We fit people who've lost an arm above the elbow, and I want our own powered right arm: bending elbow, turning wrist, five-finger hand, worn on the stump all day. About 60 a year, each shaped to its wearer. We're a prosthetics workshop with a small machine shop. Nothing may need injection tools, and one technician has to build and service it at a bench.

The first wearer's stump ends 106 mm above the elbow axis. It's about 56 mm across near its end and 100 mm near the armpit. To match his other arm, it's 262 mm from elbow axis to wrist. Keep the whole arm under 2.7 kg, the elbow under 90 mm wide so a sleeve goes over it, and the hand under 220 mm from wrist to fingertip. The elbow should bend at least 120 degrees in 1.5 s and lift 1 kg in the palm. Held still, it must take 230 N at the wrist when he leans on it, or a 150 N bag in the hand. The hand should turn from palm up to palm down, close in 2 s, pinch with 10 N, and manage a key, a small object and a bag handle. Nothing may drop or let go when the power fails, and a knock shouldn't break a finger.

He has two muscles that give a usable signal. His good hand can set things he changes rarely, such as how far the forearm points inward, but it must stay free when he switches from one powered joint to another. He has to open the harness with one hand. Expect sweat, and daily washing of whatever touches skin, but no soaking. The hand should come off without tools. One charge should last a day, and the mains adapter has to meet IEC 60601-1.

**Design reasoning**

**What the elbow really has to hold**

The static loads set the size of this arm. Leaning on the wrist gives 230 N × 0.262 m = 60 N m at the elbow. A 150 N bag in the palm, 360 mm out, gives 54 N m. Lifting is much milder: 1 kg at 360 mm is 3.5 N m, and I estimate 2.6 N m for the forearm and hand themselves, so 6.1 N m. The motor should be sized for about 7 N m, and something else should hold the 60.

I first consider a lead screw in the forearm pushing a crank. With a 25 mm crank swinging through 135 degrees, the lever shrinks to 25 × cos 67.5° = 9.6 mm at both ends, and the screw would see 6.3 kN. It would also take the battery's room. So the drive goes on the elbow axis: a flat frameless motor of 0.1 N m and a size 17 strain wave reducer of 100 to 1. With about 70 % efficiency that gives 7 N m, and the reducer stands 108 N m momentarily. Together they fit a ball 71 mm across, 79 mm over the side caps.

A lock on the output, at 30 mm radius, would need a pin for 2 kN. On the motor shaft the same load is a hundred times smaller. A hardened pin falls into a six-toothed star, which gives a stop every 360 / 6 / 100 = 0.6 degrees. The star is gripped by a disc spring and slips when the elbow is loaded with 90 N m, so a sudden stop doesn't go straight into the reducer's teeth. When he leans on the wrist, the elbow bears 63 N m with the arm's own weight, and if it slips he falls. A disc 0.6 mm thick would give 65 N m, which is too close, so I take one of 0.9 mm. It is set at the elbow, not at the star, because friction in the reducer adds to the star's hold. The star itself then needs 0.9 N m at most, and at 18 mm radius the pin sees no more than 50 N. A spring pushes it in and a solenoid draws it out, so a power failure locks the elbow. A knob on the forearm draws it by hand.

The torque leaves the reducer through three 4 mm dowels on a 9 mm radius: 60 / (3 × 0.009) = 2.2 kN each, about 180 MPa in shear, or 265 MPa when the star slips. Two 5 mm dowels pass it from the outer side plate into the elbow top. The inner plate only carries a bearing, so it can also hold the encoder's magnet on the axis.

**106 mm between stump and elbow**

A motor for inward rotation would cost mass and height, and his good hand can set that angle. I use a friction turntable. Two flanges with 20 degree backs are wedged together by a slit acetal band inside two sprung half clamps. That takes out end play, and the disc springs follow wear. I set it for about 6 N m, or 17 N at the palm.

The electrode leads must cross this joint. A loop of cable would need a stop. A round board with gilded rings above five spring pins lets it turn all round and part cleanly for service.

The socket is sintered PA12 to the wearer's shape, double-walled below so that leads can run between the walls. Inside is a silicone liner with suction. A perforated aluminium anchor in its end is screwed to the socket's floor. No fastener pierces the liner, so only the valve and the electrodes' leads need sealing, and it can be washed in place. Two electrodes sit in its pockets. A cord switch on the socket's back, tied to the back strap, changes joints on a full shrug. A side-release clasp opens the chest strap with one hand.

**Forearm and wrist**

Two 3 mm struts of 7075 carry the load from the drive to a cross block and into the shell. Where their arms are 18 mm high, 44 mm from the axis, the moment is 230 × 0.218 = 50 N m. Shared by two, that is 25 N m / 162 mm³ = 155 MPa. At the inner strut's 6.5 mm hole for the release knob it rises to about 200 MPa, still well below yield. From there the sintered shell carries it, with a 5.5 mm wall round the battery hatch. A metal tube to the wrist would be stiffer, but it would fill the space of the cells and board.

The wrist's gear motor gives 0.4 N m, and 39 on 17 teeth makes that about 0.8 N m after losses. Its no-back clutch holds without current. A slip clutch at 2.3 N m protects the teeth, so a heavy bag held off the axis turns the hand. Two 25 × 37 × 7 bearings, 11 mm apart, carry the spindle. The bag loads the front one with 150 × 113 / 11 = 1.5 kN, about half its static rating. A four-ring coaxial plug carries power and data, so the wrist needs no stop. Two hand-turned screws release the hand.

**Five small screws in the palm**

Tendons from the forearm would twist as the wrist turns. One motor for all fingers would need four times the thrust. I give each digit its own 12 mm gear motor with an M3 × 0.5 screw of 210 N. The fingers fan out by 6 degrees each, which leaves about 14 mm between the motors' rear axes, so 12 mm is near the limit.

A bronze nut pushes a pin through slots in two steel cheek plates, 7.5 mm below the knuckle. Its 15 mm stroke at 8.3 mm/s takes 1.8 s. The fine thread doesn't run back, so a grip stays closed without power. It holds 800 N × 7.5 mm = 6 N m at the knuckle, while a quarter of the bag at the middle joint asks for 37.5 N × 48 mm = 1.8 N m.

A link curls the outer segment. It only pulls: under a knock it slides back in its slot, the fingertip folds in, and a spring straightens it. The thumb flexes by its own screw and swings sideways by hand against friction, from key grip to opposition.

**Making it 60 times**

Covers and finger segments are sintered, with pivot holes reamed afterwards. Loaded metal parts are turned, milled or laser cut, with awkward holes drilled in jigs. The liner is poured and the grips are pressed in moulds. Motors, reducer, bearings, cells and connectors are bought.

The leads inside the motor housing leave it by one side hole. The electrode signal enters through the hollow stub, with a loose coil under the cap for the bend. The hatch's leads have slack, so it can be plugged in while it lies beside the arm.

The elbow drive is closed on the bench by twelve screws through the outer strut, with its slip nut already set. A plain 3 mm pin in the lock's hole then holds the star, while a lever on the hub's dowels loads the drive. If it doesn't slip at 90 N m, it is opened and the nut is set again. Lock, inner strut and ball shells follow, then the forearm shell, board and rotator. The side plates join it to the elbow top, already clamped to the socket. The finished hand goes on last.

**Check against the brief**

- Fit: met. The liner's skin face starts 106 mm above the axis, and the wrist face is at 262 mm.
- Mass: 2.4 kg by estimate against 2.7; to be weighed.
- Elbow width: met, 79 mm against 90. Hand length: met, about 200 mm against 220.
- Bend: 135 degrees against 120, met. At 130 degrees a second it takes just over 1 s of the 1.5 allowed; speed under load is to be tested.
- 1 kg in the palm: met by estimate, 6.1 of 7 N m. At the fingertips it slightly exceeds the continuous rating, within the 19 N m peak. I left out a balance spring, so the motor carries the forearm too.
- 230 N at the wrist: met by calculation at the elbow's lock and the struts, 63 N m with the arm's own weight against a slip of 90. That is 1.4 times the load, and below the reducer's 108. Every arm's slip setting must be tested, and again at each service, because 0.01 mm of wear at the star costs about 6 N m. The turntable's sprung clamp may also give a little under this tilt until its discs lie flat, which is to be tested too. The clamp's screws, and the sintered shell with the three screws that hold it to the cross block, have still to be worked out for this load.
- 150 N bag in the hand: missed at the wrist. The bag asks less of the elbow, but it turns the wrist if it hangs more than 15 mm off the wrist's axis. In the ring and little fingers alone, 32 mm off, it asks 4.8 N m, and the motor's clutch holds only 2 N m × 39 / 17 = 4.6 N m. A stronger clutch and teeth that fit the forearm have still to be worked out, with the wrist's slip set between the bag's load and what they hold.
- Wrist turn: met, endless. Hand closing: met by calculation, 1.8 s against 2.
- Pinch: estimated 12 N or more, to be tested. The thumb meets the index finger's side for a key and its tip for a small object, but not the middle finger's tip. A bag handle hangs in the four fingers.
- Power failure: elbow and fingers hold, and the wrist holds up to its slip at 2.3 N m. But the release knob stays where it is turned and keeps the lock pin out, so a loaded forearm could then sink. It needs a spring return, since a warning alone would not hold the elbow. The elbow has no free swing for walking.
- Knocks: missed at the knuckles and the thumb's flexion, which do not yield. Fingertips fold in and the thumb swings aside, to be tested. At a fingertip 90 mm out, 6 N m is only 67 N, so each screw drive needs a preloaded spring. It has still to be worked out, so that it stays firm when only two fingers carry the bag, at 75 N × 48 mm / 7.5 mm = 480 N, but gives before the drive's 800 N; it may lengthen the hand.
- Free hand for switching, one-handed harness, hand off without tools: met. The liner can be washed in place, but the seals round its electrodes are to be tested. The harness and its foam armpit pad take sweat too, but five screws hold them to the socket: an easier way to take them off for daily washing must be found. The finger pivots are unsealed, so the hand must stay out of water.
- A day's charge: not shown. The pack holds 10.8 V × 3 Ah = 32 Wh, but the electronics draw 0.17 A through linear regulators, which empties it in about 18 hours before any joint moves. Switching regulators must replace them, and a day's movements be added up, then tested.
- Adapter: specified to IEC 60601-1. Drives and electrodes are dead while it is plugged in.
- No injection tools: met. Building and servicing by one technician: to be tested on the first arm.

The stronger wrist drive, the sprung finger drives and the release knob's spring return aren't in the model that follows yet. All three hold up the arm's release, because he could drop a bag, break a finger or have the forearm sink under a load.

design.py (build123d, millimetres) builds the pieces and their assembly, and ends with product, the parts list, where each made piece names the folder of its shop programs. Its other words: bodies: what moves as one, the first standing still; joins: how the copies of a body hold; joints: a tree, each at 0 in the pose drawn; stops: copies that meet at the end of a range; loops: pins that close a linkage; couples: gears, screws, belts and cables; springs: their two ends; cables: drawn only; order: each copy with the way it comes from, and how far; show: about six seconds of the product at work; stands: false if it is held, hung or bolted down; mounted: what a wall, door or bench holds; yearly: how many are made in a year; spec: the ratings, loads, sizes and flows of such a product; drives: what moves each axis; tools: tool points with their payload. Part 1 of 5:

FILE: design.py
"""Powered right arm for an amputation above the elbow: socket and harness, friction turntable, motor elbow with lock, wrist rotator and five-motor hand."""

import functools
import math
from bisect import bisect
from itertools import accumulate

from build123d import *


# ---------------------------------------------------------------- layout and pose
ELBOW_HEIGHT = 86
LEAN = 11  # the upper arm leans forward at its top
ELBOW_BENT, ELBOW_RANGE = 90 + LEAN, 135
WRIST_FACE, WRIST_DROP = 262, 16  # from the elbow axis: along the forearm, and below it
NECK = 23  # wrist face to the palm
PRONATION = 18  # from thumb up
TAP_DRILL = {2: 1.6, 2.5: 2.05, 3: 2.5, 4: 3.3, 5: 4.2, 6: 5, 8: 7}
PITCH, FINE_PITCH = {2: 0.4, 2.5: 0.45, 3: 0.5, 4: 0.7, 5: 0.8, 6: 1, 8: 1}, 0.75
CLEARANCE = {2: 2.4, 2.5: 2.9, 3: 3.4, 4: 4.5}
SUNK_HEAD = {3: 6.72, 4: 8.96}  # ISO 10642
SEAM = 0.3  # between sintered covers
PRESS, PIN_PRESS, JOURNAL = 0.01, 0.03, 0.01  # holes for bearings and for pins are so much smaller, and a pressed bearing's shaft so much larger; the rotor's takes half
SLIDING = 0.02  # one ring of each bearing is pressed; the other slides home with this play, so that no press force passes the balls

# ---------------------------------------------------------------- socket: rows of height, back, front, outer side, inner side
SOCKET_ROWS = [(54, -38, 38, -38, 38, 2, 0), (85, -38, 38, -38, 38, 2, 0), (115, -40, 40, -40, 40, 2, 0), (148, -41, 45, -43, 43, 2, 0), (178, -42, 50, -47, 46, 2, 0),
               (208, -46, 54, -53, 50, 2, 0), (238, -51, 57, -57, 54, 2, 0), (268, -53, 58, -58, 56, 2, 0), (310, -53, 58, -58, 57, 2, 0)]
SOCKET_WALL, SOCKET_RIM = 3, 281  # the rim lies level, this high above the elbow
ARMPIT_SIDE, ARMPIT_WIDTH, ARMPIT_LOW = 73, 76, 218
LINER_ROWS = [(104, -27, 30.5, -28.5, 28.5, 2, 0), (140, -28, 32, -30, 30, 2, 0), (178, -33, 40, -37, 36, 2, 0), (208, -41, 49, -48, 45, 2, 0),
              (238, -47, 53, -53, 50, 2, 0), (268, -49, 54, -54, 52, 2, 0), (312, -49, 54, -54, 53, 2, 0)]
LINER_WALL, LINER_END, LINER_LIP, LINER_PLAY = 2, 26, 4, 0.1
CUP_WALL, HOLLOW_TOP, CHANNEL_TOP = 2, 188, 200  # below this height the socket is double-walled, and its inner wall bears the liner
FOOT_D, FOOT_LOW, FOOT_TOP, FOOT_EDGE, CUP_FLOOR = 42, 98, 117, 4, 4  # the liner's thick end is screwed to the floor of the inner wall
UMBRELLA, UMBRELLA_BOSS, UMBRELLA_HOLES = (34, 1.5), (10, 5.5), (6, 6, 22)
ELECTRODE, BOOT_WALL = (27, 18, 5), 1.5  # each lies flush in a closed pocket of the liner
ELECTRODE_SITES = [(-35, 165, 34.2, 12), (145, 165, 29.2, 8)]  # round the arm, height, radius of the skin face, its slope
LID_SITE, LID, LID_SCREWS, LID_WINDOW = (-32, 160, 47.4, 9), (30, 28, 1.5), (23, 21), (15, 18)  # over the front electrode
VALVE_SITE, VALVE_HEAD, VALVE_STEM, VALVE_REACH = (-18, 132, 44.5), 23, 12, 14.5
VALVE_SEAT, VALVE_FLANGE, VALVE_SQUEEZE, VALVE_GRIP, VALVE_NECK = (15, 5.5), (20, 1), 0.5, 6.5, 22  # the valve screws into a seat, whose flange squeezes the liner's neck against the socket
RETAINER_SITE, RETAINER_SLOPE, RETAINER_SCREWS = (-84, 134, 43.5), 42, 18
CORD_D, CORD_SHEATH, CORD_INLET, CORD_INLET_WAY = 1.6, 3, (-54, 86, 37.5), (-0.6, 0.25, -1)  # the mode switch's lead; its way: outward, onward, upward
MODE_SWITCH, MODE_SWITCH_EARS, MODE_SWITCH_SITE, MODE_SWITCH_SLOPE = (18, 9, 7), (14, 6, 1.5), (160, 200, 46.8, 9), 25  # on the socket's back
PAD_D, PAD_DEPTH, INSERT = 19, 12, (5, 6)
WASHER = (4.3, 12, 1)  # ISO 7093, on the webbing

# ---------------------------------------------------------------- harness: each strap is a list of corners in its own plane, a third number is that bend's radius; limp webbing is drawn as it lies on the wearer
WEB_W, WEB_T, WEB_BEND, BAR_D = 25, 1.5, 12, 3
FOLD, DOUBLED = (BAR_D + WEB_T) / 2, WEB_T + 0.05  # radius round a buckle's bar, and the height of a second layer
LADDER_AT, LADDER_BARS, LADDER_L = 77, (-9.5, 1, 9), 23  # along the front strap: its nose, the bar that the strap is laced round, and the tab's bar
CLASP_AT, CLASP, CLASP_BARS = 72, (31, 18, 31, 8), (-29.5, 6.5, 17)  # along the chest strap: socket, plug, width, thickness; the tab's bar, the laced bar, the nose


def laced(bar, way, end):
    """Corners of a strap that comes along way, passes round a bar and runs back on itself to end."""
    return [(bar + way * FOLD, 0, FOLD), (bar + way * FOLD, 2 * FOLD, FOLD), (bar - way * 2.5, 2 * FOLD, FOLD), (bar - way * 7, DOUBLED, FOLD), (end, DOUBLED)]


def along_leg(start, end, corners):
    """Corners that are given along a leg and out of its left face."""
    x, z = ((b - a) / math.dist(start, end) for a, b in zip(start, end))
    return [(start[0] + x * run - z * out, start[1] + z * run + x * out, *radius) for run, out, *radius in corners]


STRAP_TOP, CHEST_AT, CHEST_TURN, CHEST_LEAN, CHEST_DEPTH = 324, (80, -31, 174), 45, 16, 232
SHOULDER_LINE, BACK_LADDER_AT = [(-64, 252), (-52, STRAP_TOP), (70, STRAP_TOP), (57, 248)], 47  # a ladder lock on the back leg tightens the shoulder strap
STANDING_TAIL = [*laced(BACK_LADDER_AT - LADDER_BARS[1], -1, 72), (112, -28.5), (142, -31.5), (192, -23.5)]  # its free end
SHOULDER_STRAP = along_leg(*SHOULDER_LINE[:2], STANDING_TAIL[::-1]) + SHOULDER_LINE[1:]
SHOULDER_TAB = along_leg(*SHOULDER_LINE[:2], [(0, 0), *laced(BACK_LADDER_AT - LADDER_BARS[2], 1, 20)])
SIDE_STRAP, SIDE_HOLES = [(62, 258), (62, 298), (34, STRAP_TOP - WEB_T), (-12, STRAP_TOP - WEB_T)], (12, 20, 28)  # its length is set by a row of holes
FLOP_AT, FLOP_SLANT, FLOP_LEG = 51, 43, 14  # the front strap's free end flops over on a slant, and hangs down
FRONT_STRAP = [(-13, 0), *laced(LADDER_AT + LADDER_BARS[1], 1, FLOP_AT + FLOP_LEG)]
FRONT_TAB = [(112, 0), *laced(LADDER_AT + LADDER_BARS[2], -1, 110)]
CHEST_TAB = [(-6, 0), *laced(CLASP_AT + CLASP_BARS[0], 1, 18)]
RISER_SEAM, RISER_TOP = (19, 43), (-14, 40)
CHEST_STRAP = [(128, -CHEST_DEPTH), (235, -CHEST_DEPTH), (300, -165), (300, -75), (236, 0), *laced(CLASP_AT + CLASP_BARS[1], -1, 96), (178, 8)]
FAR_STRAP = [(-104, 18), (-40, 0), (72, 0), (132, -62), (132, -172), (72, -CHEST_DEPTH - 2 * WEB_T), (-14, -CHEST_DEPTH - 2 * WEB_T)]
BACK_STRAP = [(-14, 0), (110, 0), (190, 111.5), (236, 111.5)]
HANGING_TAIL = [(FLOP_LEG, 0), (116, 0), (174, 10)]
EYELET_AT = 45  # in the back strap, for the mode switch's cord
EYELET_HOLE = 4  # clear hole through the eyelet
EYELET_RIM = 7.5  # diameter of the front flange
EYELET_DOME = 1  # height of the flange over the material
EYELET_WASHER = 7.5  # washer's outer diameter
EYELET_SHEET = 0.2  # sheet thickness of eyelet and washer
EYELET_ROLL = 0.8  # width of the rolled edge behind the washer, on each side
EYELET_GRIP = WEB_T
ARMPIT_PAD = (64, 45, 3)
KEEPER_AT, KEEPER, KEEPER_WIRE, KEEPER_NIP = 23, (10, 31), 2, 0.3  # the front strap's free end can be tucked under it; it stays put by nipping the strap
RIVET_AT, RIVET = 43, (4, 9, 1.2)  # up the riser strap: shank, head, its height

# ---------------------------------------------------------------- turntable: heights above the elbow axis
TABLE_R, TABLE_SEAM, SKIRT_R, SKIRT_BORE_R, SKIRT_LOW, SKIRT_TOP = 38, 54, 33.8, 24, 32.5, 43
FLANGE_R, FLANGE_RIM, FLANK, TABLE_FACE, THRUST_T, THROAT_R = 30, 1.5, 20, 48.5, 0.5, 27  # the flanges' backs slope, so that the band wedges them together on a thrust washer
TOP_FACE, RING_FACE = TABLE_FACE - THRUST_T / 2, TABLE_FACE + THRUST_T / 2
FLANGE_LOW, FLANGE_TOP = TOP_FACE - FLANGE_RIM, RING_FACE + FLANGE_RIM
SPIGOT_R, SPIGOT_TOP, SPIGOT_BORE_R, THROAT_BORE_R, SPIGOT_FLOOR, SPIGOT_FLOOR_T = 23.2, 56.5, 18, 20, 51, 2.5
O_RING_D, O_RING_CORD, O_RING_GROOVE, O_RING_HEIGHTS = 44, 1.5, 2, (50.7, 53.9)
RING_R, RING_TOP, RING_WALL, KNURL_LOW = 33, 70, 4, 58
BAND_R, BAND_BORE_R, BAND_SLIT, BAND_LIP, BAND_ROOM = 31.5, THROAT_R + 0.5, 3, 1.75, 0.3  # the acetal lining lies in the clamp's channel, whose metal lips overlap both flanges; it bears on their backs only
CLAMP_LOW, CLAMP_TOP, CLAMP_SIDE, CLAMP_GAP, CLAMP_SCREW_R, CLAMP_SEAT = 43.3, 53.7, 118, 2.6, 34.8, 4.3
CLAMP_SPRING, CLAMP_DISCS = (6, 3.2, 0.3, 0.36), 6  # disc springs: outside, bore, sheet, fitted height of 0.45 when free; 100 N on each screw hold 6 N m, and follow wear and heat
CLAMP_KEY, CLAMP_KEY_HEIGHT, CLAMP_KEY_TIP = (2, 8), 44.5, 31  # a pin in the gap between the halves keys clamp and lining to the elbow top
MANIFOLD, MANIFOLD_LOW, MANIFOLD_PCD, LEDGE_R, LEDGE_TOP = (46, 1.6), 59, 41.4, 18.5, 64  # a round board, screwed in from below: sockets above, contact rings beneath
MANIFOLD_PLUGS = [(-35, 13), (145, 13), (55, 13)]  # of the two electrodes and the mode switch: angle, radius
CONTACTS, CONTACT_PITCH, CONTACT_BLOCK, CONTACT_EARS = 5, 2.54, (14, 5, 5.5), (18, 2)  # spring pins on the elbow top run on those rings, the first on the axis
CONTACT_AT, FLOOR_HOLE = (CONTACTS - 1) * CONTACT_PITCH / 2, (5, 10)
PLATE_IN, PLATE_T, PLATE_R, PLATE_W, PLATE_SCREW_HEIGHT = 31.5, 4, 20.5, 26, 37.6
PLATE_SCREWS, PLATE_DOWELS, PLATE_DOWEL = {-1: (0,), 1: (-7, 7)}, (-8.5, 8.5), (5, 12)  # the outer plate's two dowels carry the elbow's torque
CAP_R, CAP_OUT, STRAP_OUT, STRAP_W, COLLAR_LOW, SPUR_TIP = 23, 39.5, 37.5, 30.6, 27, (-36, 6)
COVER_SCREWS, COVER_SCREW_HEIGHT = (22, 158), 38
CABLE_HOLE_HEIGHT, GROMMET, WIDE_GROMMET = 39, 3, 6

# ---------------------------------------------------------------- elbow drive: places along its axis, the outer side negative
HINGE_BEARING, SHAFT_BEARING = (25, 32, 4), (4, 9, 4)
BEARING_SEAT_R, BEARING_SHOULDER_R, SHAFT_SEAT_R = (HINGE_BEARING[1] - PRESS) / 2, 14.8, (SHAFT_BEARING[1] + SLIDING) / 2
JOURNAL_R, SLIDING_JOURNAL_R, SHAFT_JOURNAL_R = (HINGE_BEARING[0] + JOURNAL) / 2, (HINGE_BEARING[0] - SLIDING) / 2, (SHAFT_BEARING[0] + JOURNAL / 2) / 2
WAVE_WASHER = (7, 8.8, 0.1, 0.5)  # bore, outside, sheet, fitted height of 0.9 when free: the rotor's front bearing floats on it
NOSE, NOSE_R, GEAR_R, CUP_ROOM_R, DRIVE_R = -31, 21.5, 24, 22.5, 31.5
CUP_RIM_ROOM = 1  # a recess in the motor housing's face lets the cup's open rim flex and turn freely
CUP_FACE, CUP_BOSS, CUP_BOSS_T, CUP_BORE, CUP_PCD, CUP_PD = -24.8, 27.2, 3.6, 11, 19, 43.18  # strain wave size 17
SPLINE_SEAT, SPLINE_W, SPLINE_D, SPLINE_PCD, SPLINE_SCREWS, GENERATOR_TOP, GENERATOR_HUB, GENERATOR_BORE = -3.4, 6.5, 60, 54, 12, 7.7, 18.8, 8
SPLINE_TOP, GEAR_RATIO, GEAR_FLANGE = SPLINE_SEAT + SPLINE_W, 100, -8.4
CUP_RING_T, HUB_PILOT_TOP, HUB_DOWEL, HUB_DOWEL_PCD, HUB_PRESS = 2, -19.3, (4, 14), 18, 0.02
STOP_LUG, STOP_LUG_T, PLATE_RELIEF_R, STOP_FACES = (17.6, PLATE_R), 3.5, 16, (10, 170)  # end stops: a lug on the gear housing runs between two faces of the outer plate
STATOR_D, STATOR_BORE, STATOR_LOW, STATOR_L, WINDING_H, ROTOR_BORE, ROTOR_D = 40, 25.5, 14, 8, 3.6, 17, 24.7
MOTOR_FLANGE, END_WALL, MOTOR_END, STUB_LOW, STUB_END, STUB_BORE = 15, 28.6, 30.3, 30.7, 35, 21
WINDING_ROOM_R, BEARING_BOSS_R = 19.3, 6.5
REAR_BEARING, SHAFT_FLAT, SHAFT_FLAT_L = 24.6, 3.4, 6
STAR_R, STAR_T, STAR_TEETH, STAR_TOOTH, STAR_ROOT = 18.6, 2, 6, 16, 16  # teeth of 16 degrees leave gaps of 14 mm: the pin falls in at the motor's full speed
SLIP_SPRING = (16, 8.2, 0.9, 1.11)  # 1.25 high when free; it grips the star with up to 570 N, or 0.9 N m, so that the elbow slips at 90 N m, which takes the shock of a stop
SLIP_NUT, SLIP_THREAD, THREAD_RELIEF = (GENERATOR_BORE, 11, 2), (-7, -3.2), (1.1, 1.5)  # the nut sets that torque on the bench, and the generator's screws then fix it; a relief: off the diameter, width
LOCK_ANGLE, LOCK_PLANE, LOCK_D, LOCK_TIP, LOCK_STROKE, LOCK_COLLAR, LOCK_SPRING = 22, GENERATOR_TOP + STAR_T / 2, 3, 17.3, 2, (6.5, 1.2), 12  # the spring pushes with 0.5 to 0.6 N, half of the solenoid's pull across this stroke
SOLENOID, SOLENOID_AXIS, SOLENOID_SCREWS = (20, 12, 11), 6.3, 10
SOLENOID_FRONT = DRIVE_R + LOCK_COLLAR[1] + LOCK_SPRING
# a knob on the forearm's inner side turns a half-round cam behind the solenoid, which draws the lock and stays set: heights along the elbow's axis
RELEASE_AT, RELEASE_TURN, CAM_D, CAM_ENDS, RELEASE_D, RELEASE_BOSS, RELEASE_SEAT = 68, 110, 6, (10, 14.5), 8, 21, 30.5
RELEASE_GROOVE, RELEASE_RING, RELEASE_DISC, RELEASE_WING, RELEASE_SCREW_SEAT = (22, 24.6), 27.3, (14, 2), (9, 3, 5), 34.4
RELEASE_NUT, RELEASE_NUT_FACE = (9, 2), RELEASE_AT + CAM_D / 2 - LOCK_STROKE + 0.05
SPLINE_PHASE, WIRE_HOLE_PLANE, STUB_WIRE_R, STUB_WIRE_ANGLES = LOCK_ANGLE + 15, 25.4, 8.6, (0, 50)
ENCODER, ENCODER_SEAT, MAGNET, MAGNET_FACE = (13, 1, 3.2), 30.1, (6, 2.5), 35
MAGNET_ARM, MAGNET_ARM_LOW, MAGNET_ARM_TOP = (15.5, -35, 9), 35.6, 37.9
STRUT_T, STRUT_R, STRUT_TOP, STRUT_LOW, STRUT_END = 3, 30.8, 14, 32, 94
BLOCK_X, BLOCK_TOP, BLOCK_TAIL = (72, STRUT_END), 18, (40, 3.4)  # its tail runs back beside the solenoid
BLOCK_SIDE_SCREWS, BLOCK_FLOOR_SCREWS, FLOOR_START, FLOOR_GRIP = {-1: (54, 77, 89), 1: (77, 89)}, [(83, -4.5), (83, 4.5), (46, -4.5)], 34, 6
BALL_R, BALL_SIDE, BALL_CHEEK_R, BALL_SHOULDER, BALL_WALL = 35.5, 31, 22, (18, 33.9), 1.6  # a round ball about the reducer
BALL_SCREW, BALL_BOSS_T = (28, 25.5), 3

# ---------------------------------------------------------------- forearm: rows of length, outer side, inner side, bottom, top, fullness, widest line
FOREARM_ROWS = [(0, -35, 35, -38, 14, 3.4, -2), (25, -35, 35, -40, 16, 3.1, -5), (50, -35, 35, -43, 20, 2.7, -8), (76, -35, 35, -46, 23, 2.4, -10), (105, -34, 34, -47, 22, 2.3, -12),
                (148, -31, 31, -47, 16, 2.2, -15), (188, -29, 29, -45, 12, 2.1, -16), (228, -27, 27, -43, 11, 2, -16), (258, -26, 26, -42, 10, 2, -16)]
FOREARM_WALL, SCOOP_WALL, SCOOP_PLAY = 2.2, 2, 0.8
FOREARM_THICKER = {76: 0.8, 105: 1.4, 148: 1, 188: 0.3}  # added inside at these rows, where the shell takes the load over from the struts
HATCH_X, HATCH_H, HATCH_LEDGE, HATCH_SCREWS = (94, 216), 42, 7, (98, 212)
HATCH_CORNERS, HATCH_RIM, HATCH_RIM_X, HATCH_RIM_FROM = (2.5, 9), 5.5, (86, 222), 9  # the opening's rear and front radius; a thicker wall round it carries the forearm's load past it
SWITCH_X, JACK_X, FITTING_FACE, FITTING_WALL = 180, 197, 27.5, 3
CELL_D, PACK_X, PACK_Y = 18.6, (102, 170), -1
TIE, TIE_X, SADDLE_BAR = (2.5, 1), (116, 156), 2  # each tie passes behind a bar of its saddle
MAIN_BOARD, MAIN_BOARD_X, MAIN_BOARD_Y = (102, 34, 1.6), 155, -18.5
MAIN_BOARD_HOLES = [(-47, -12.5), (-47, 12.5), (47, -10), (47, 10)]
MAIN_PLUGS = dict(phases=(-51, 0), hall=(-39.5, -17), encoder=(-31.5, -17), signal=(-23, -17), solenoid=(-15, -17), battery=(21, -10.5), switch=(21.5, -1), thermistor=(23, 5), charge=(30.5, -1),
                  rotator=(23, 12), bus=(51, 0))
SOUND_HOLES, SOUND_HOLE_D, SOUND_PITCH = (158, -8), 2, 4  # under the buzzer

# ---------------------------------------------------------------- wrist: places from the wrist face
WRIST_R, RIM_T, BARREL_R, BARREL_END, GEAR_ROOM_R = 26, 4, 23.5, -32, 19.3
WRIST_BEARING, WRIST_RACE_R, WRIST_SHOULDER_R = (25, 37, 7), 14.4, 17  # 6805
WRIST_BEARINGS, SHIM_T, CIRCLIP_GROOVE, CIRCLIP_T, SPINDLE_END = (-7.5, -18.5), 0.3, 23.9, 1.2, -21.8
CIRCLIP_FACE = WRIST_BEARINGS[1] - SHIM_T
WRIST_WAIST, WRIST_WAIST_R, SPINDLE_FLOOR, SPINDLE_BORE_R = (-16.5, -9), 21, -13, 10.2
WRIST_MODULE, WHEEL_TEETH, PINION_TEETH = 0.5, 39, 17
# The wheel's sleeve passes through the spindle's floor, and a disc spring clamps the floor between two bronze washers. They slip at 2.3 N m, over the motor's 1.6 and half of what its clutch holds,
# so a heavy bag or a knock turns the hand. The nut is set from the front, with the hand off
SLEEVE_D, SLEEVE_BORE, SLEEVE_FLATS, SLEEVE_END, SLIP_WASHER, PRESSURE_T = 10, 6.6, 8.6, -5.8, (10.2, 18, 1), 1.5
WRIST_SPRING, WRIST_NUT = (20, 10.2, 1.1, 1.29), (SLEEVE_D, 14, 2.5)  # 1.55 high when free, 1200 N
WRIST_CENTRES = WRIST_MODULE * (WHEEL_TEETH + PINION_TEETH) / 2
PINION_BUSH, PINION_LOW, PINION_TEETH_LOW, PINION_TOP = (5, 8, 8), -34, -26, -22  # the pinion runs in its own bush, which takes the tooth force off the motor's shaft
WRIST_PLATE_BACK, WRIST_PLATE_FRONT, WRIST_PLATE_PCD, WRIST_PLATE_PHASE = -36.5, -28.2, 42.8, 60
WRIST_MOTOR, WRIST_MOTOR_PILOT, WRIST_MOTOR_PCD, WRIST_SHAFT, WRIST_SHAFT_FLAT = (16, 54), PINION_BUSH[1], 12.5, 3, 1
BARREL_SCREWS, BARREL_SCREW_AT = (0, 60, 120), (-22.5, 26.3)  # round the underside and inner side: along, radius of the heads
NECK_R, NECK_COLLAR_R, NECK_END, COUPLING_D, COUPLING_FLOOR = 18, 22.5, 20, 24, 6
COUPLING_SCREW_AT, COUPLING_SEAT, COUPLING_HEAD, COUPLING_DOG, COUPLING_M = 13.5, 17.6, (11, 4.5), 3, 4
PLUG_STEM, PLUG_PIN, SOCKET_D, PLUG_PANEL = 6, 4, 12, -32.5  # the plug floats in a rubber grommet, and the hand's socket centres it
STEM_BORE, STEM_HOLE, STEM_PANEL, STEM_FLANGE = 5, 8, 1.5, (12, 1.8)  # that grommet
KEY, KEY_R, KEY_REACH, SPIGOT_RING_D, SPIGOT_RING_AT = (3, 6), 15.2, 3.2, 21.5, 17.3  # a dowel clocks the hand, and an O-ring holds it until the screws are in
SPIGOT_BOSS = (15.5, 12)

# ---------------------------------------------------------------- hand: x to the fingers, y to the thumb, z to its back
PALM_ROWS = [(0, -19, 19, -19, 19, 2, -3), (7, -27, 28, -23, 19, 2.3, -3), (15, -34, 36, -26, 19, 2.8, -3), (25, -39, 40, -27, 19, 3, -3), (37, -43, 39, -27, 19, 3, -3),
             (51, -46, 35, -23, 18, 3.2, -3), (66, -49, 32, -19, 16, 3.5, -3), (80, -53, 32, -17, 14, 4, -3), (94, -55, 32, -16, 13, 4, -3)]
PALM_WALL, PALM_SPLIT, KNUCKLE_ARC, KNUCKLE_ARC_R = 1.8, -1, (-58, 10), 147
VALLEY_R, VALLEY_ENDS, VALLEY_L = 5, ((-30, 22.5), (0, 15.8)), 34  # between the knuckles: two points of its axis, along the fingers and high
PANEL_AT, PANEL_SIZE, PANEL_RISE, PANEL_SINK = (33, 0), (46, 42), 0.5, 0.8
PALM_PAD_AT, PALM_PAD, PALM_PAD_Z = (62, -9.5), (20, 30, 1.5), -18.6
KNUCKLE_Z = 3
FINGERS = {"index": (88, 20, 3, 48, 36), "middle": (88, -1, -3, 48, 36), "ring": (85, -22, -9, 48, 36), "little": (80, -42, -15, 40, 42)}  # x, y, fan, first segment, bend
KNUCKLE_RANGE, FINGER_W, TIP_AT, TIP_BEND = 90, 16, 22, 20
CHASSIS_LOW, CHASSIS_T, CHASSIS_SCREWS = 4.5, 3, [(6.5, -9.5), (6.5, 9.5)]
COVER_POSTS, COVER_POST_D = [(11, -20.5), (11, 20.5), (66, 9.5), (62, -28.5)], 6.6
HAND_BOARD, HAND_BOARD_AT, HAND_BOARD_SPACER = (38, 42, 1), (37, -2), 1.5
HAND_BOARD_HOLES = [(-15.5, -18.5), (-15.5, 18.5), (15.5, 3)]
HAND_PLUGS = dict(index=(19, 13), middle=(19, -5.2), ring=(19, -15.2), little=(-19, -11), bus=(-19, 0), thumb=(-19, 11))
# finger drive, from the knuckle
CRANK, FRAME_T, FRAME_TOP, FRAME_LOW, FRAME_NOSE, FRAME_SLOT, FRAME_SLIT = 7.5, 8, 1.5, -11.5, (6.9, 6), 2.7, 2
NUT_D, NUT_BORE, NUT_NOSE, NUT_THREAD, LEAD = 5, 3.1, 2.4, 6, 0.5
MOTOR_D, MOTOR_L, MOTOR_NOSE = 12, 28, (6, 3.5)
FINGER_DRIVE = dict(tip=-9.5, nut=22, face=-33.5, screws=(-14, -26))
THUMB_DRIVE = dict(tip=-7.5, nut=17, face=-26.5, screws=(-16,))
KNUCKLE_PIN, SMALL_PIN, FORK_GAP, SLOT_ANGLE = 3, 2, 8.4, 45
PIN_SEAT, KNURL = SMALL_PIN - 0.02, (0.13, 2.5)  # pins are pressed into metal; in nylon a knurl at one end holds them: its mean rise, its length
CHEEK_T, CHEEK_R, CHEEK_LOW, CHEEK_TAIL = 1.5, 3.3, -10.3, (22, -4.5)  # steel plates in the first segment carry the drive's slots
ANCHOR, ROCKER, JOINT_PIN = (5.6, 35), (5.25, -45), 3  # the link's pins on frame and outer segment: radius, angle; the two pins that bear on the outer segment's nylon
ROCKER_LUG = 1.5 * JOINT_PIN  # radius of the nylon round the link's pin, which a closed fist pulls toward the underside
LINK_T, LINK_EYE, LINK_W, ROCKER_EYE, LINK_BLEND = 1.5, 2.1, 2.6, 2.5, 3  # a finger's link is cut from the cheek plates' hard strip, and its shank blends into both eyes
# The link only pulls: under a knock it slides back on its anchor pin, and the outer segment folds right in. A spring over the middle joint straightens it again
FOLD_SLOT, RETURN_SPRING, RETURN_PIN, RETURN_EYE, RETURN_HEIGHT, RETURN_LANE = (8.6, 2.1), (2.5, 0.3, 23.5), 1.5, (5, 145), 4.7, (2.8, 6.3)
TIP_ROWS, TIP_PEG = [(0, -7, 7, -6, 6, 2.6, 0), (9, -6.7, 6.7, -5.7, 5.7, 2.5, 0), (20, -6, 6, -5, 5, 2.4, 0)], (8, 6, 13)
THUMB_TIP_ROWS = [(0, -8.5, 8.5, -7.5, 7.5, 2.6, 0), (8, -8.2, 8.2, -7, 7, 2.5, 0), (17, -7.5, 7.5, -6, 6, 2.4, 0)]
# thumb
SWING_AT, SWING, SWING_RANGE, THUMB_OPEN, THUMB_RANGE = (28, 26, -17), 35, 45, 62, (3, 75)
SWIVEL_L, SWIVEL_W, SWIVEL_HEEL, FORK_WIDTH, THUMB_PIVOT = 16, 13.2, 1.5, FRAME_T + 0.3, 13.5
THUMB_SLANT = sum(THUMB_RANGE) / 2  # its slot stands square to the lead screw in mid-stroke
THUMB_SLOT_ANGLE, THUMB_BOSS = 90 + THUMB_SLANT, (6, 22)
THUMB_L, THUMB_TIP_AT, THUMB_ANCHOR, THUMB_ROCKER, THUMB_LINK_T, THUMB_LINK_Y, THUMB_ROOM = 65, 11, 4.2, (5.5, -68), 1.2, 6.75, 16.8
THUMB_ROWS = [(-8, -10, 10, -8, 16, 5, 4), (8, -10, 10, -7, 16, 4.5, 5), (20, -10, 10, -5, 16, 4, 6), (40, -10, 10, -3, 16, 3.6, 6), (56, -10, 10, -2, 16, 4, 7), (THUMB_L + 8, -10, 10, -1, 16, 5, 7.5)]
THUMB_FLOOR, THUMB_HOOD, THUMB_HEEL = 2.5, 13.9, (2, 9)  # the sleeve's floor under its screw, and its hood's ceiling, which a load on the pad presses on a heel of the frame
BRACKET_X, BRACKET_Y, BRACKET_LIP, LUG_R, BRACKET_SCREWS = (-13, 16), (-1.8, 5.5), (-4.2, 7.2), 6.3, (-6, 8)
# The swing pin draws the swivel between two friction washers by two disc springs. They slip at 1.5 N m, 17 N on the thumb's pad, so the thumb is set by hand and gives way to a knock.
# At each end of the range a flat of the swivel lies against the bracket's web
SWING_PIN, SWING_HEAD, SWING_THREAD, SWING_WASHER, SWING_SPRING, SWING_DISCS = 6, 8, 5, (6.1, 12.5, 1), (12.5, 6.2, 0.7, 0.83), 2  # each disc is 1 high when free, 520 N
WEB_FACE, WEB_SLANT, WEB_GROOVE = SWIVEL_W / 2 + 0.05, SWING_RANGE - SWING, (5, 2.5)  # the motor's lead passes through the groove

UP, DOWN = (Align.CENTER, Align.CENTER, Align.MIN), (Align.CENTER, Align.CENTER, Align.MAX)
CUT = Mode.SUBTRACT


# ================================================================ shapes that many pieces share
def polar(radius, angle):
    return radius * math.cos(math.radians(angle)), radius * math.sin(math.radians(angle))


def circle_of(diameter, count, phase=0):
    return [polar(diameter / 2, phase + 360 * k / count) for k in range(count)]


def facing(point, way):
    """A place at point whose z points along way."""
    return Location(Plane(origin=point, z_dir=way))


def radial(angle, height, radius, slope=0):
    """A place on a round face: z points outward, y up. slope: the face leans outward at its top."""
    return Location((*polar(radius, angle), height)) * Rot(0, 0, angle + 90) * Rot(90 + slope, 0, 0)


def round_arm(angle, height, radius, outward=0.0, onward=0.0, upward=-1.0):
    """A point and direction by the angle round an axis z."""
    return (*polar(radius, angle), height, *(a + b for a, b in zip(polar(outward, angle), polar(onward, angle + 90))), upward)


def broken(profile):
    """A closed profile of (r, z) points; a third number is the chamfer at that corner."""
    points = []
    for before, here, after in zip(profile[-1:] + profile[:-1], profile, profile[1:] + profile[:1]):
        for other in (before, after) if len(here) > 2 else (None,):
            share = here[2] / math.dist(here[:2], other[:2]) if other else 0
            points.append(tuple(h + (o - h) * share for h, o in zip(here[:2], other or here)))
    return points


def half_section(profile):
    with BuildSketch(Plane.XZ) as sketch:
        with BuildLine():
            Polyline(broken(profile), close=True)
        make_face()
    return sketch.sketch


def outline(corners, plane=Plane.XY):
    """A face through (x, y) corners; a third number rounds that corner."""
    with BuildSketch() as sketch:
        with BuildLine():
            Polyline([c[:2] for c in corners], close=True)
        make_face()
        for c in corners:
            if len(c) > 2:
                fillet(sketch.vertices().sort_by_distance((*c[:2], 0))[0], c[2])
    return plane * sketch.sketch


def sector(start, end, reach=60):
    """A fan of less than half a turn about the origin."""
    return outline([(0, 0), *(polar(reach, angle) for angle in (start, (start + end) / 2, end))])


def stadium(start, end, width, plane=Plane.XY):
    with BuildSketch() as sketch:
        with Locations(((start[0] + end[0]) / 2, (start[1] + end[1]) / 2)):
            SlotCenterToCenter(math.dist(start, end), width, rotation=math.degrees(math.atan2(end[1] - start[1], end[0] - start[0])))
    return plane * sketch.sketch


def blind(diameter, depth):
    """Cuts a hole down z at the active places."""
    Cylinder(diameter / 2, depth, align=DOWN, mode=CUT)


def cross_hole(point, diameter):
    """Cuts a hole along y at (x, z)."""
    with Locations((point[0], 0, point[1])):
        Cylinder(diameter / 2, 40, rotation=(90, 0, 0), mode=CUT)


def tapped(size, depth):
    """Cuts a blind thread, with its tap drill 2 pitches deeper."""
    blind(size, depth)
    blind(TAP_DRILL[size], depth + 2 * PITCH[size])


def sunk(size, depth, below=0.0):
    """Cuts a clearance hole with a countersink for ISO 10642, whose top lies below the face."""
    head, hole = SUNK_HEAD[size] / 2, CLEARANCE[size] / 2
    blind(2 * hole, depth)
    with Locations((0, 0, -below)):
        Cone(hole, head, head - hole, align=DOWN, mode=CUT)
        Cylinder(head, below + 1, align=UP, mode=CUT)


def section(x, y0, y1, z0, z1, n, mid):
    """The outline across X at x: y0 to y1 wide at height mid, z0 to z1 high. n: 2 an ellipse, 3 full, 6 nearly square."""
    y, half, edges = (y0 + y1) / 2, (y1 - y0) / 2, []
    for high in (z1 - mid, z0 - mid):
        turns = [k * math.pi / 400 for k in range(401)]
        rise = [abs(math.sin(t)) ** (2 / n) if 0 < k < 400 else 0 for k, t in enumerate(turns)]
        fine = [Vector(x, y + half * math.copysign(abs(math.cos(t)) ** (2 / n), math.cos(t)), mid + high * r) for t, r in zip(turns, rise)]
        run = [0, *accumulate((b - a).length for a, b in zip(fine, fine[1:]))]
        spots = [(bisect(run, s := run[-1] * k / 12) - 1, s) for k in range(1, 12)]
        points = [fine[0], *(fine[i] + (fine[i + 1] - fine[i]) * ((s - run[i]) / (run[i + 1] - run[i])) for i, s in spots), fine[-1]]
        ways = [Vector(0, 0, way * high).normalized() * (run[-1] / 12) for way in (1, -1)]
        edges.append(Edge.make_spline(points, ways, parameters=list(range(13)), scale=False))
    return Wire(edges)


def rounded(row, depth, how):
    """Rows that close an end over depth, as a "dome" or as a barrel about "y"."""
    x, y0, y1, z0, z1, n, mid = row
    y, out = (y0 + y1) / 2, []
    for f in (0.12, 0.2, 0.3, 0.4, 0.5, 0.6, 0.7, 0.8, 0.87, 0.93, 0.97, 0.99, 1):
        fy = f if how == "dome" else 1
        out.append((x + depth * (1 - math.sqrt(1 - f * f)), y + (y0 - y) * fy, y + (y1 - y) * fy, mid + (z0 - mid) * f, mid + (z1 - mid) * f, n, mid))
    return out


def even(rows, count):
    """Rows at even steps, on curves that pass through the given ones and never overshoot them."""
    steps = [math.hypot(b[0] - a[0], max(abs(v - u) for u, v in zip(a[1:5], b[1:5]))) for a, b in zip(rows, rows[1:])]
    rates = [[(v - u) / h for u, v in zip(a, b)] for a, b, h in zip(rows, rows[1:], steps)]
    slopes = [rates[0], *([2 * p * q / (p + q) if p * q > 0 else 0 for p, q in zip(a, b)] for a, b in zip(rates, rates[1:])), rates[-1]]
    out = []
    for i in range(count):
        s, k = i * sum(steps) / (count - 1), 0
        while k < len(steps) - 1 and s > steps[k]:
            s, k = s - steps[k], k + 1
        t, h = s / steps[k], steps[k]
        out.append([(1 + 2 * t) * (1 - t) ** 2 * a + t * (1 - t) ** 2 * h * p + t * t * (3 - 2 * t) * b + t * t * (t - 1) * h * q for a, b, p, q in zip(rows[k], rows[k + 1], slopes[k], slopes[k + 1])])
    return out


def body(rows, wall=0.0, start=None, end=None, count=20, at=Plane.XY):
    """A smooth solid along X through rows. start, end: (depth, how) closes that end. With wall: the room inside, which runs 1 past an open end."""
    if wall:
        slope = lambda k, i: (rows[min(k + 1, len(rows) - 1)][i] - rows[max(k - 1, 0)][i]) / (rows[min(k + 1, len(rows) - 1)][0] - rows[max(k - 1, 0)][0])
        rows = [(r[0], *(r[i] + wall * math.hypot(1, slope(k, i)) * (1 if i % 2 else -1) for i in range(1, 5)), *r[5:]) for k, r in enumerate(rows)]
    for way, how in ((1, start), (-1, end)):
        first, rest = (rows[0], rows[1:]) if way > 0 else (rows[-1], rows[-2::-1])
        first = (first[0] + way * (wall if how else -bool(wall)), *first[1:])
        rows = ((rounded(first, way * (how[0] - wall), how[1]) if how else [first]) + rest)[::way]
    return Solid.make_loft([at * section(*r) for r in even(rows, count)])


def on_strap(corners, leg, run):
    """A place in the middle of a strap's web, run from the start of that leg (from its end if negative): x along the strap, z out of its left face."""
    (x0, z0), (x1, z1) = corners[leg][:2], corners[leg + 1][:2]
    length = math.hypot(x1 - x0, z1 - z0)
    return Location((x0, 0, z0), (0, -math.degrees(math.atan2(z1 - z0, x1 - x0)), 0)) * Pos(run if run >= 0 else length + run, 0, 0)


def link_length(reach, anchor, rocker):
    return math.dist(polar(*anchor), [a + b for a, b in zip(reach, polar(*rocker))])


def linked_bend(reach, anchor, rocker, length):
    """The bend of an outer segment whose pivot lies at reach, with the link's anchor at that (radius, angle)."""
    dx, dz = (a - b for a, b in zip(polar(*anchor), reach))
    span = math.hypot(dx, dz)
    opening = math.degrees(math.acos((span ** 2 + rocker[0] ** 2 - length ** 2) / (2 * span * rocker[0])))
    return (rocker[1] - math.degrees(math.atan2(dz, dx)) - opening + 180) % 360 - 180


# ================================================================ frames
UPPER = Location((0, 0, ELBOW_HEIGHT), (0, LEAN, 0))  # z up the upper arm
FORE = Location((0, 0, ELBOW_HEIGHT))  # x along the forearm
ACROSS = Rot(-90, 0, 0)  # z along the elbow axis, y downward
FORK, DRIVE = UPPER * ACROSS, FORE * ACROSS
LOCK = Pos(0, 0, LOCK_PLANE) * Rot(0, 0, LOCK_ANGLE) * Rot(0, 90, 0)  # in the drive: z along the lock pin
RELEASE = Rot(0, 0, LOCK_ANGLE) * Pos(RELEASE_AT, 0, 0)  # in the drive: x along the lock pin
WRIST = FORE * Location((WRIST_FACE, 0, -WRIST_DROP), (0, 90, 0))  # z toward the hand, x downward
HAND = FORE * Location((WRIST_FACE + NECK, 0, -WRIST_DROP), (90 - PRONATION, 0, 0))
SPINDLE = HAND * Location((-NECK, 0, 0), (0, 90, 0))
SWIVEL = HAND * Location(SWING_AT, (180 + SWING, 0, 0))  # z toward the thumb's pivot
THUMB = SWIVEL * Location((0, 0, THUMB_PIVOT), (0, -THUMB_OPEN, 0))  # x toward its tip, z to its nail
HATCH = Location((0, 0, -WRIST_DROP), (-90, 0, 0))  # in the forearm: z out of its inner side
UPRIGHT = Plane((0, 0, 0), x_dir=(0, 0, 1), z_dir=(0, 1, 0))
SIDE = Plane.XZ  # a side view; it is extruded both ways

SHOULDER = FORE * Location((55, 0, 0), (0, 0, 22))
BREAST = FORE * Location(CHEST_AT, (0, 0, CHEST_TURN))  # x across the chest, y into it
CHEST = BREAST * Rot(90 + CHEST_LEAN, 0, 0)  # z out of the chest
CROSSING = (222, 35)  # of the chest strap and the far shoulder's strap
RISER_STRAP = [*(tuple((Rot(90 + CHEST_LEAN, 0, 0) * Pos(0, v, -WEB_T / 2)).position)[1:] for v in RISER_SEAM), *((into, STRAP_TOP + WEB_T - CHEST_AT[2]) for into in RISER_TOP)]
STRAP_PLACES = {
    "tab": SHOULDER,
    "shoulder": SHOULDER,
    "side": SHOULDER * Pos(-7, 0, 0) * Rot(0, 0, -90),
    "front": CHEST * Pos(0, 0, WEB_T / 2) * Rot(0, 0, 43),
    "chest": CHEST * Pos(74, 69, -WEB_T / 2) * Rot(0, 0, -13),
    "riser": BREAST * Pos(44, 0, 0) * Rot(0, 0, 90),
    "far": CHEST * Pos(*CROSSING, WEB_T / 2) * Rot(0, 0, 98),
    "back": CHEST * Pos(*CROSSING, WEB_T / 2 - CHEST_DEPTH) * Rot(0, 0, 177),
}
FLIP = Rot(180, 0, 0)
ANCHOR_HOLES = {"tab": [on_strap(SHOULDER_TAB, 0, 13)], "shoulder": [on_strap(SHOULDER_LINE, 2, -13)], "side": [on_strap(SIDE_STRAP, 0, SIDE_HOLES[0]) * FLIP],
                "front": [on_strap(FRONT_STRAP, 0, 13)], "back": [on_strap(BACK_STRAP, 2, -13) * FLIP]}
ANCHORS = [STRAP_PLACES[name] * hole * Pos(0, 0, -WEB_T / 2) for name, holes in ANCHOR_HOLES.items() for hole in holes]  # the pads' faces
KEEPER_PLACE, LADDER_PLACE, CLASP_PLACE = STRAP_PLACES["front"] * Pos(KEEPER_AT, 0, 0), STRAP_PLACES["front"] * Pos(LADDER_AT, 0, FOLD), STRAP_PLACES["chest"] * Pos(CLASP_AT, 0, FOLD)
BACK_LADDER_PLACE = SHOULDER * on_strap(SHOULDER_LINE, 0, BACK_LADDER_AT) * Pos(0, 0, FOLD) * Rot(0, 0, 180)
RIVET_HOLE, CORD_HOLE, SIDE_ROW = on_strap(RISER_STRAP, 1, RIVET_AT), on_strap(BACK_STRAP, 1, EYELET_AT), [on_strap(SIDE_STRAP, 0, run) for run in SIDE_HOLES]
EYELET_PLACE = STRAP_PLACES["back"] * CORD_HOLE * FLIP * Pos(0, 0, WEB_T / 2)  # z away from the wearer
VALVE_PLACE = radial(*VALVE_SITE) * Pos(0, 0, -VALVE_GRIP)  # where the liner's neck meets the socket
RETAINER = radial(*RETAINER_SITE) * Rot(0, 0, -RETAINER_SLOPE)
CORD_ENTRY = round_arm(*CORD_INLET, *CORD_INLET_WAY)
MODE_SWITCH_PLACE = radial(*MODE_SWITCH_SITE) * Rot(0, 0, 180 - MODE_SWITCH_SLOPE)  # x toward the cord
MODE_SWITCH_HOLES = [(0, side * MODE_SWITCH_EARS[0] / 2) for side in (-1, 1)]


# ================================================================ socket and harness
@functools.cache
def socket_skin(wall=0.0):
    return body(SOCKET_ROWS, wall, at=UPRIGHT)


def trim_lines(lip):
    """What is cut off the socket's top: all above the rim, and the notch for the armpit."""
    with BuildPart() as waste:
        with Locations(Rot(0, -LEAN, 0) * Pos(0, 0, SOCKET_RIM + lip)):
            Box(400, 400, 100, align=UP)
        with BuildSketch(Plane(radial(ARMPIT_SIDE, ARMPIT_LOW + lip, 0))):
            RectangleRounded(ARMPIT_WIDTH - 2 * lip, 150, ARMPIT_WIDTH / 2 - lip - 4, align=(Align.CENTER, Align.MIN))
        extrude(amount=90)
    return waste.part


@functools.cache
def liner_skin(wall=0.0):
    return body(LINER_ROWS, wall, start=(LINER_END, "dome"), count=24, at=UPRIGHT)


def liner_foot(grow=0.0, under=0.0):
    r, low = FOOT_D / 2 + grow, FOOT_LOW - under
    with BuildPart() as foot:
        revolve(outline([(0, low), (r, low, FOOT_EDGE + grow), (r, FOOT_TOP), (0, FOOT_TOP)], SIDE))
    return foot.part

def make_socket():
    pads, valve, lid = [UPPER.inverse() * anchor for anchor in ANCHORS], radial(*VALVE_SITE), radial(*LID_SITE)
    channels = [(angle, height - ELECTRODE[0], ELECTRODE[1] + 2 * BOOT_WALL + 3) for angle, height, *_ in ELECTRODE_SITES] + [(VALVE_SITE[0], VALVE_SITE[1] - VALVE_NECK / 2 - 1, VALVE_NECK + 2)]
    with BuildPart() as cup:
        add(liner_skin(-LINER_PLAY - CUP_WALL))
        add(liner_foot(LINER_PLAY + CUP_WALL, CUP_FLOOR))
        with Locations((0, 0, HOLLOW_TOP)):
            Box(150, 150, 150, align=UP)
        for angle, low, width in channels:  # the liner's pockets and neck slide down these
            with BuildSketch(Plane(radial(angle, low, 15))):
                RectangleRounded(width, CHANNEL_TOP - low, 6, align=(Align.CENTER, Align.MIN))
            extrude(amount=45, mode=CUT)
    with BuildPart() as hollow:
        add(socket_skin(SOCKET_WALL))
        add(cup.part, mode=CUT)
        with Locations(valve):
            blind(VALVE_HEAD + 1, VALVE_GRIP)
    with BuildPart() as socket:
        add(socket_skin())
        with Locations(pads):
            Cylinder(PAD_D / 2, PAD_DEPTH, align=DOWN)
        with Locations(valve):
            Cylinder(VALVE_HEAD / 2 + 0.5, VALVE_GRIP, align=DOWN)
        with BuildSketch(Plane(RETAINER)):
            SlotCenterToCenter(RETAINER_SCREWS, 11)
        extrude(amount=-7)
        with BuildSketch(Plane(lid)):
            RectangleRounded(*LID[:2], 4)
        extrude(amount=-6)
        with BuildSketch(Plane(MODE_SWITCH_PLACE)):
            RectangleRounded(MODE_SWITCH[0] + 1, MODE_SWITCH_EARS[0] + MODE_SWITCH_EARS[1] + 1, 4)
        extrude(amount=-7)
        with Locations(facing(CORD_ENTRY[:3], CORD_ENTRY[3:])):
            Cylinder(2.8, 12)
        add(hollow.part, mode=CUT)
        add(liner_skin(-LINER_PLAY), mode=CUT)
        add(liner_foot(LINER_PLAY), mode=CUT)
        with Locations((0, 0, FOOT_LOW)):
            blind(CLEARANCE[4], CUP_FLOOR)
        revolve(half_section([(RING_R + 0.1, TABLE_SEAM), (TABLE_R - 1.5, TABLE_SEAM), (TABLE_R - 1.5, RING_TOP + 8), (RING_R - 3, RING_TOP + 2), (RING_R - 3, RING_TOP), (RING_R + 0.1, RING_TOP)]))  # seat of the ring
        add(trim_lines(0), mode=CUT)
        with Locations(pads):
            blind(INSERT[0], INSERT[1] + 0.5)
        with Locations(valve):
            blind(VALVE_STEM + 0.3, VALVE_GRIP + 1)
        with Locations(VALVE_PLACE):
            blind(VALVE_NECK + 1, 2)  # flat for the liner's neck
        with Locations(RETAINER), GridLocations(RETAINER_SCREWS, 0, 2, 1):
            blind(1.7, 10)
        with BuildSketch(Plane(lid)):
            RectangleRounded(*LID_WINDOW, 3)
            with GridLocations(*LID_SCREWS, 2, 2):
                Circle(0.85)
        extrude(amount=-8, mode=CUT)
        with Locations(MODE_SWITCH_PLACE), Locations(MODE_SWITCH_HOLES):
            blind(1.7, 5.6)
        with Locations(facing(CORD_ENTRY[:3], CORD_ENTRY[3:])):
            Cylinder(CORD_D / 2 + 0.3, 16, mode=CUT)
    return socket.part


def liner_outside():
    length, width, height = ELECTRODE
    with BuildPart() as outside:
        add(liner_skin())
        add(liner_foot())
        for site in ELECTRODE_SITES:
            with BuildSketch(Plane(radial(*site) * Pos(0, 0, -2))):
                RectangleRounded(width + 2 * BOOT_WALL, length + 2 * BOOT_WALL, 2 + BOOT_WALL)
            extrude(amount=height + BOOT_WALL + 1.5)
        with Locations(VALVE_PLACE):
            Cylinder(VALVE_NECK / 2, 13, align=DOWN)
    return outside.part


def liner_rooms():
    """What the mould's core keeps free: the limb, the rim's lines, and the pockets, which grip what lies in them."""
    length, width, height = ELECTRODE
    with BuildPart() as rooms:
        add(liner_skin(LINER_WALL))
        add(trim_lines(LINER_LIP))
        for site in ELECTRODE_SITES:
            with BuildSketch(Plane(radial(*site) * Pos(0, 0, -3))):
                RectangleRounded(width - 0.2, length - 0.2, 2)
            extrude(amount=height + 2.5)
            with Locations(radial(*site) * facing((0, -length / 2, ELECTRODE_LEAD), (0, 1, 0))):
                Cylinder(0.65, 2 * BOOT_WALL + 1)  # seals on the lead
        with Locations(VALVE_PLACE * Pos(0, 0, -VALVE_SEAT[1] - VALVE_SQUEEZE)):
            Cylinder(VALVE_FLANGE[0] / 2 + 0.1, 10, align=DOWN)
    return rooms.part


ELECTRODE_LEAD = 3.6  # from the skin face


def valve_bore():
    with BuildPart() as bore:
        with Locations(VALVE_PLACE):
            Cylinder(VALVE_SEAT[0] / 2 - 0.15, VALVE_SEAT[1] + VALVE_SQUEEZE, align=DOWN)
    return bore.part


UMBRELLA_TOP = FOOT_LOW + UMBRELLA_BOSS[1]
LINER_ANCHOR = [(0, FOOT_LOW), (UMBRELLA_BOSS[0] / 2, FOOT_LOW), (UMBRELLA_BOSS[0] / 2, UMBRELLA_TOP - UMBRELLA[1]), (UMBRELLA[0] / 2, UMBRELLA_TOP - UMBRELLA[1], 0.4), (UMBRELLA[0] / 2, UMBRELLA_TOP, 0.4), (0, UMBRELLA_TOP)]
ANCHOR_KEYS = circle_of(UMBRELLA_HOLES[2], UMBRELLA_HOLES[0])


def anchor_room():
    with BuildPart() as room:
        revolve(half_section(LINER_ANCHOR))
        with Locations([(*p, UMBRELLA_TOP) for p in ANCHOR_KEYS]):
            blind(UMBRELLA_HOLES[1], UMBRELLA[1])
    return room.part


def make_liner_anchor():
    with BuildPart() as anchor:
        add(anchor_room())
        with Locations((0, 0, UMBRELLA_TOP)):
            blind(4, UMBRELLA_BOSS[1])
    return anchor.part


def make_liner():
    with BuildPart() as liner:  # soft and airtight; no fastener passes through it
        add(liner_outside())
        add(liner_rooms(), mode=CUT)
        add(valve_bore(), mode=CUT)
        add(anchor_room(), mode=CUT)
    return liner.part


def make_electrode_lid():
    with BuildPart() as lid:
        with BuildSketch():
            RectangleRounded(*LID[:2], 4)
            with GridLocations(*LID_SCREWS, 2, 2):
                Circle(CLEARANCE[2] / 2, mode=CUT)
        extrude(amount=LID[2])
    return lid.part


def strap_bends(corners):
    """Each corner's radius, its turn in radians, and the length that its arc takes off both legs."""
    headings = [math.atan2(b[1] - a[1], b[0] - a[0]) for a, b in zip(corners, corners[1:])]
    turns = [(after - before + math.pi) % math.tau - math.pi for before, after in zip(headings, headings[1:])]
    return [(radius, turn, radius * math.tan(abs(turn) / 2)) for corner, turn in zip(corners[1:], turns) for radius in [corner[2] if len(corner) > 2 else WEB_BEND]]


def strap(corners, holes=()):
    with BuildPart() as web:
        with BuildSketch(SIDE):
            with BuildLine():
                points = [Vector(corner[:2]) for corner in corners]
                here = points[0]
                for before, corner, after, (_, _, short) in zip(points, points[1:], points[2:], strap_bends(corners)):
                    heading = (corner - before).normalized()
                    if (corner - heading * short - here).length > 0.01:
                        Line(here, corner - heading * short)
                    here = corner + (after - corner).normalized() * short
                    TangentArc(corner - heading * short, here, tangent=heading)
                Line(here, points[-1])
            trace(line_width=WEB_T)
        extrude(amount=WEB_W / 2, both=True)
        for hole in holes:
            with Locations(hole):
                Cylinder(CLEARANCE[4] / 2, 2 * WEB_T, mode=CUT)
    return web.part


def make_shoulder_strap():
    return strap(SHOULDER_STRAP, ANCHOR_HOLES["shoulder"])


def make_shoulder_tab():
    return strap(SHOULDER_TAB, ANCHOR_HOLES["tab"])


def make_side_strap():
    return strap(SIDE_STRAP, SIDE_ROW)


def make_front_strap():
    slant = math.radians(FLOP_SLANT)
    half, lead = WEB_W / 2 * math.tan(slant), 2 * math.pi * FOLD * math.tan(slant)
    fold = Location(Plane((FLOP_AT, 0, DOUBLED + FOLD), x_dir=(0, 0, -1), z_dir=(*polar(1, 270 - FLOP_SLANT), 0)))  # z along the crease
    tail = Pos((fold * Pos(-FOLD, 0, lead / 2)).position) * Rot(0, 0, -2 * FLOP_SLANT)
    with BuildPart() as web:
        add(strap(FRONT_STRAP, ANCHOR_HOLES["front"]))
        for place, way in ((Pos(FLOP_AT, 0, DOUBLED), 1), (tail, -1)):
            extrude(place * outline([(-way * half, -WEB_W / 2), (FLOP_LEG, -WEB_W / 2), (FLOP_LEG, WEB_W / 2), (way * half, WEB_W / 2)]), WEB_T / 2, both=True)
        with BuildSketch(Plane(fold * SIDE.location)):
            with Locations((FOLD, 0)):
                Rectangle(WEB_T, WEB_W / math.cos(slant))
        sweep(path=fold * Edge.make_helix(lead, lead / 2, FOLD, lefthand=True), is_frenet=True)
        add(tail * strap(HANGING_TAIL))
    return web.part


def make_front_tab():
    return strap(FRONT_TAB)


def make_chest_tab():
    return strap(CHEST_TAB)


def make_chest_strap():
    return strap(CHEST_STRAP)


def make_back_strap():
    return strap(BACK_STRAP, [*ANCHOR_HOLES["back"], CORD_HOLE])


def make_riser_strap():
    return strap(RISER_STRAP, [RIVET_HOLE])


def make_far_strap():
    return strap(FAR_STRAP)


def make_armpit_pad():
    with BuildPart() as pad:
        with BuildSketch():
            RectangleRounded(*ARMPIT_PAD[:2], 14)
        extrude(amount=ARMPIT_PAD[2])
    return pad.part


RETAINER_PLATE, RETAINER_CABLE_HEIGHT = (28, 10, 1.5), 4.6


def make_retainer():
    with BuildPart() as retainer:
        with BuildSketch():
            SlotOverall(*RETAINER_PLATE[:2])
            with GridLocations(RETAINER_SCREWS, 0, 2, 1):
                Circle(CLEARANCE[2] / 2, mode=CUT)
        extrude(amount=RETAINER_PLATE[2])
        with BuildSketch():
            RectangleRounded(9, 7, 2)
        extrude(amount=7.5)
        with Locations((0, 0, RETAINER_CABLE_HEIGHT)):
            Cylinder(1.6, 12, rotation=(0, 90, 0), mode=CUT)
    return retainer.part


# ================================================================ turntable and elbow fork
def flank(side, radius):
    """A point on the sloping back of the upper (1) or lower (-1) flange."""
    return radius, TABLE_FACE + side * (THRUST_T / 2 + FLANGE_RIM + (FLANGE_R - radius) * math.tan(math.radians(FLANK)))


MANIFOLD_SEAT = MANIFOLD_LOW + MANIFOLD[1]
LAMINATION_RING = [(SPIGOT_R, RING_FACE, 0.8), (FLANGE_R, RING_FACE, 0.3), flank(1, FLANGE_R), flank(1, THROAT_R), (THROAT_R, TABLE_SEAM), (RING_R, TABLE_SEAM), (RING_R, RING_TOP, 0.8),
                   (RING_R - RING_WALL, RING_TOP, 0.5), (RING_R - RING_WALL, LEDGE_TOP), (LEDGE_R, LEDGE_TOP, 0.5), (LEDGE_R, MANIFOLD_SEAT, 0.3), (SPIGOT_R, MANIFOLD_SEAT)]
O_RING_GROOVES = [(h - O_RING_GROOVE / 2, h + O_RING_GROOVE / 2) for h in O_RING_HEIGHTS]
ELBOW_TOP = [(SKIRT_BORE_R, SKIRT_LOW, 0.5), (SKIRT_R, SKIRT_LOW, 0.8), (SKIRT_R, SKIRT_TOP), (THROAT_R, SKIRT_TOP), flank(-1, THROAT_R), flank(-1, FLANGE_R), (FLANGE_R, TOP_FACE, 0.3), (SPIGOT_R - 0.04, TOP_FACE),
             *(p for low, top in O_RING_GROOVES for p in ((SPIGOT_R - 0.04, low), (O_RING_D / 2, low), (O_RING_D / 2, top), (SPIGOT_R - 0.04, top))),
             (SPIGOT_R - 0.04, SPIGOT_TOP, 0.5), (SPIGOT_BORE_R, SPIGOT_TOP, 0.3), (SPIGOT_BORE_R, SPIGOT_FLOOR), (0, SPIGOT_FLOOR), (0, SPIGOT_FLOOR - SPIGOT_FLOOR_T),
             (THROAT_BORE_R, SPIGOT_FLOOR - SPIGOT_FLOOR_T), (THROAT_BORE_R, SKIRT_TOP, 0.5), (SKIRT_BORE_R, SKIRT_TOP)]
CHANNEL = (FLANGE_LOW - BAND_LIP, FLANGE_TOP + BAND_LIP)
FRICTION_BAND = [(BAND_BORE_R, CHANNEL[0]), (BAND_R, CHANNEL[0], 0.3), (BAND_R, CHANNEL[1]), (BAND_BORE_R, CHANNEL[1]),
                 flank(1, BAND_BORE_R), flank(1, FLANGE_R + BAND_ROOM), flank(-1, FLANGE_R + BAND_ROOM), flank(-1, BAND_BORE_R)]
PLATE_SCREW_PLACES = {side: [facing((x, side * (PLATE_IN + PLATE_T), PLATE_SCREW_HEIGHT), (0, side, 0)) for x in PLATE_SCREWS[side]] for side in (-1, 1)}
PLATE_DOWEL_PLACES = [facing((x, -PLATE_IN - PLATE_T, PLATE_SCREW_HEIGHT), (0, -1, 0)) for x in PLATE_DOWELS]
COVER_SCREW_PLACES = {side: [radial(side * angle, COVER_SCREW_HEIGHT, TABLE_R - 0.4) for angle in COVER_SCREWS] for side in (-1, 1)}
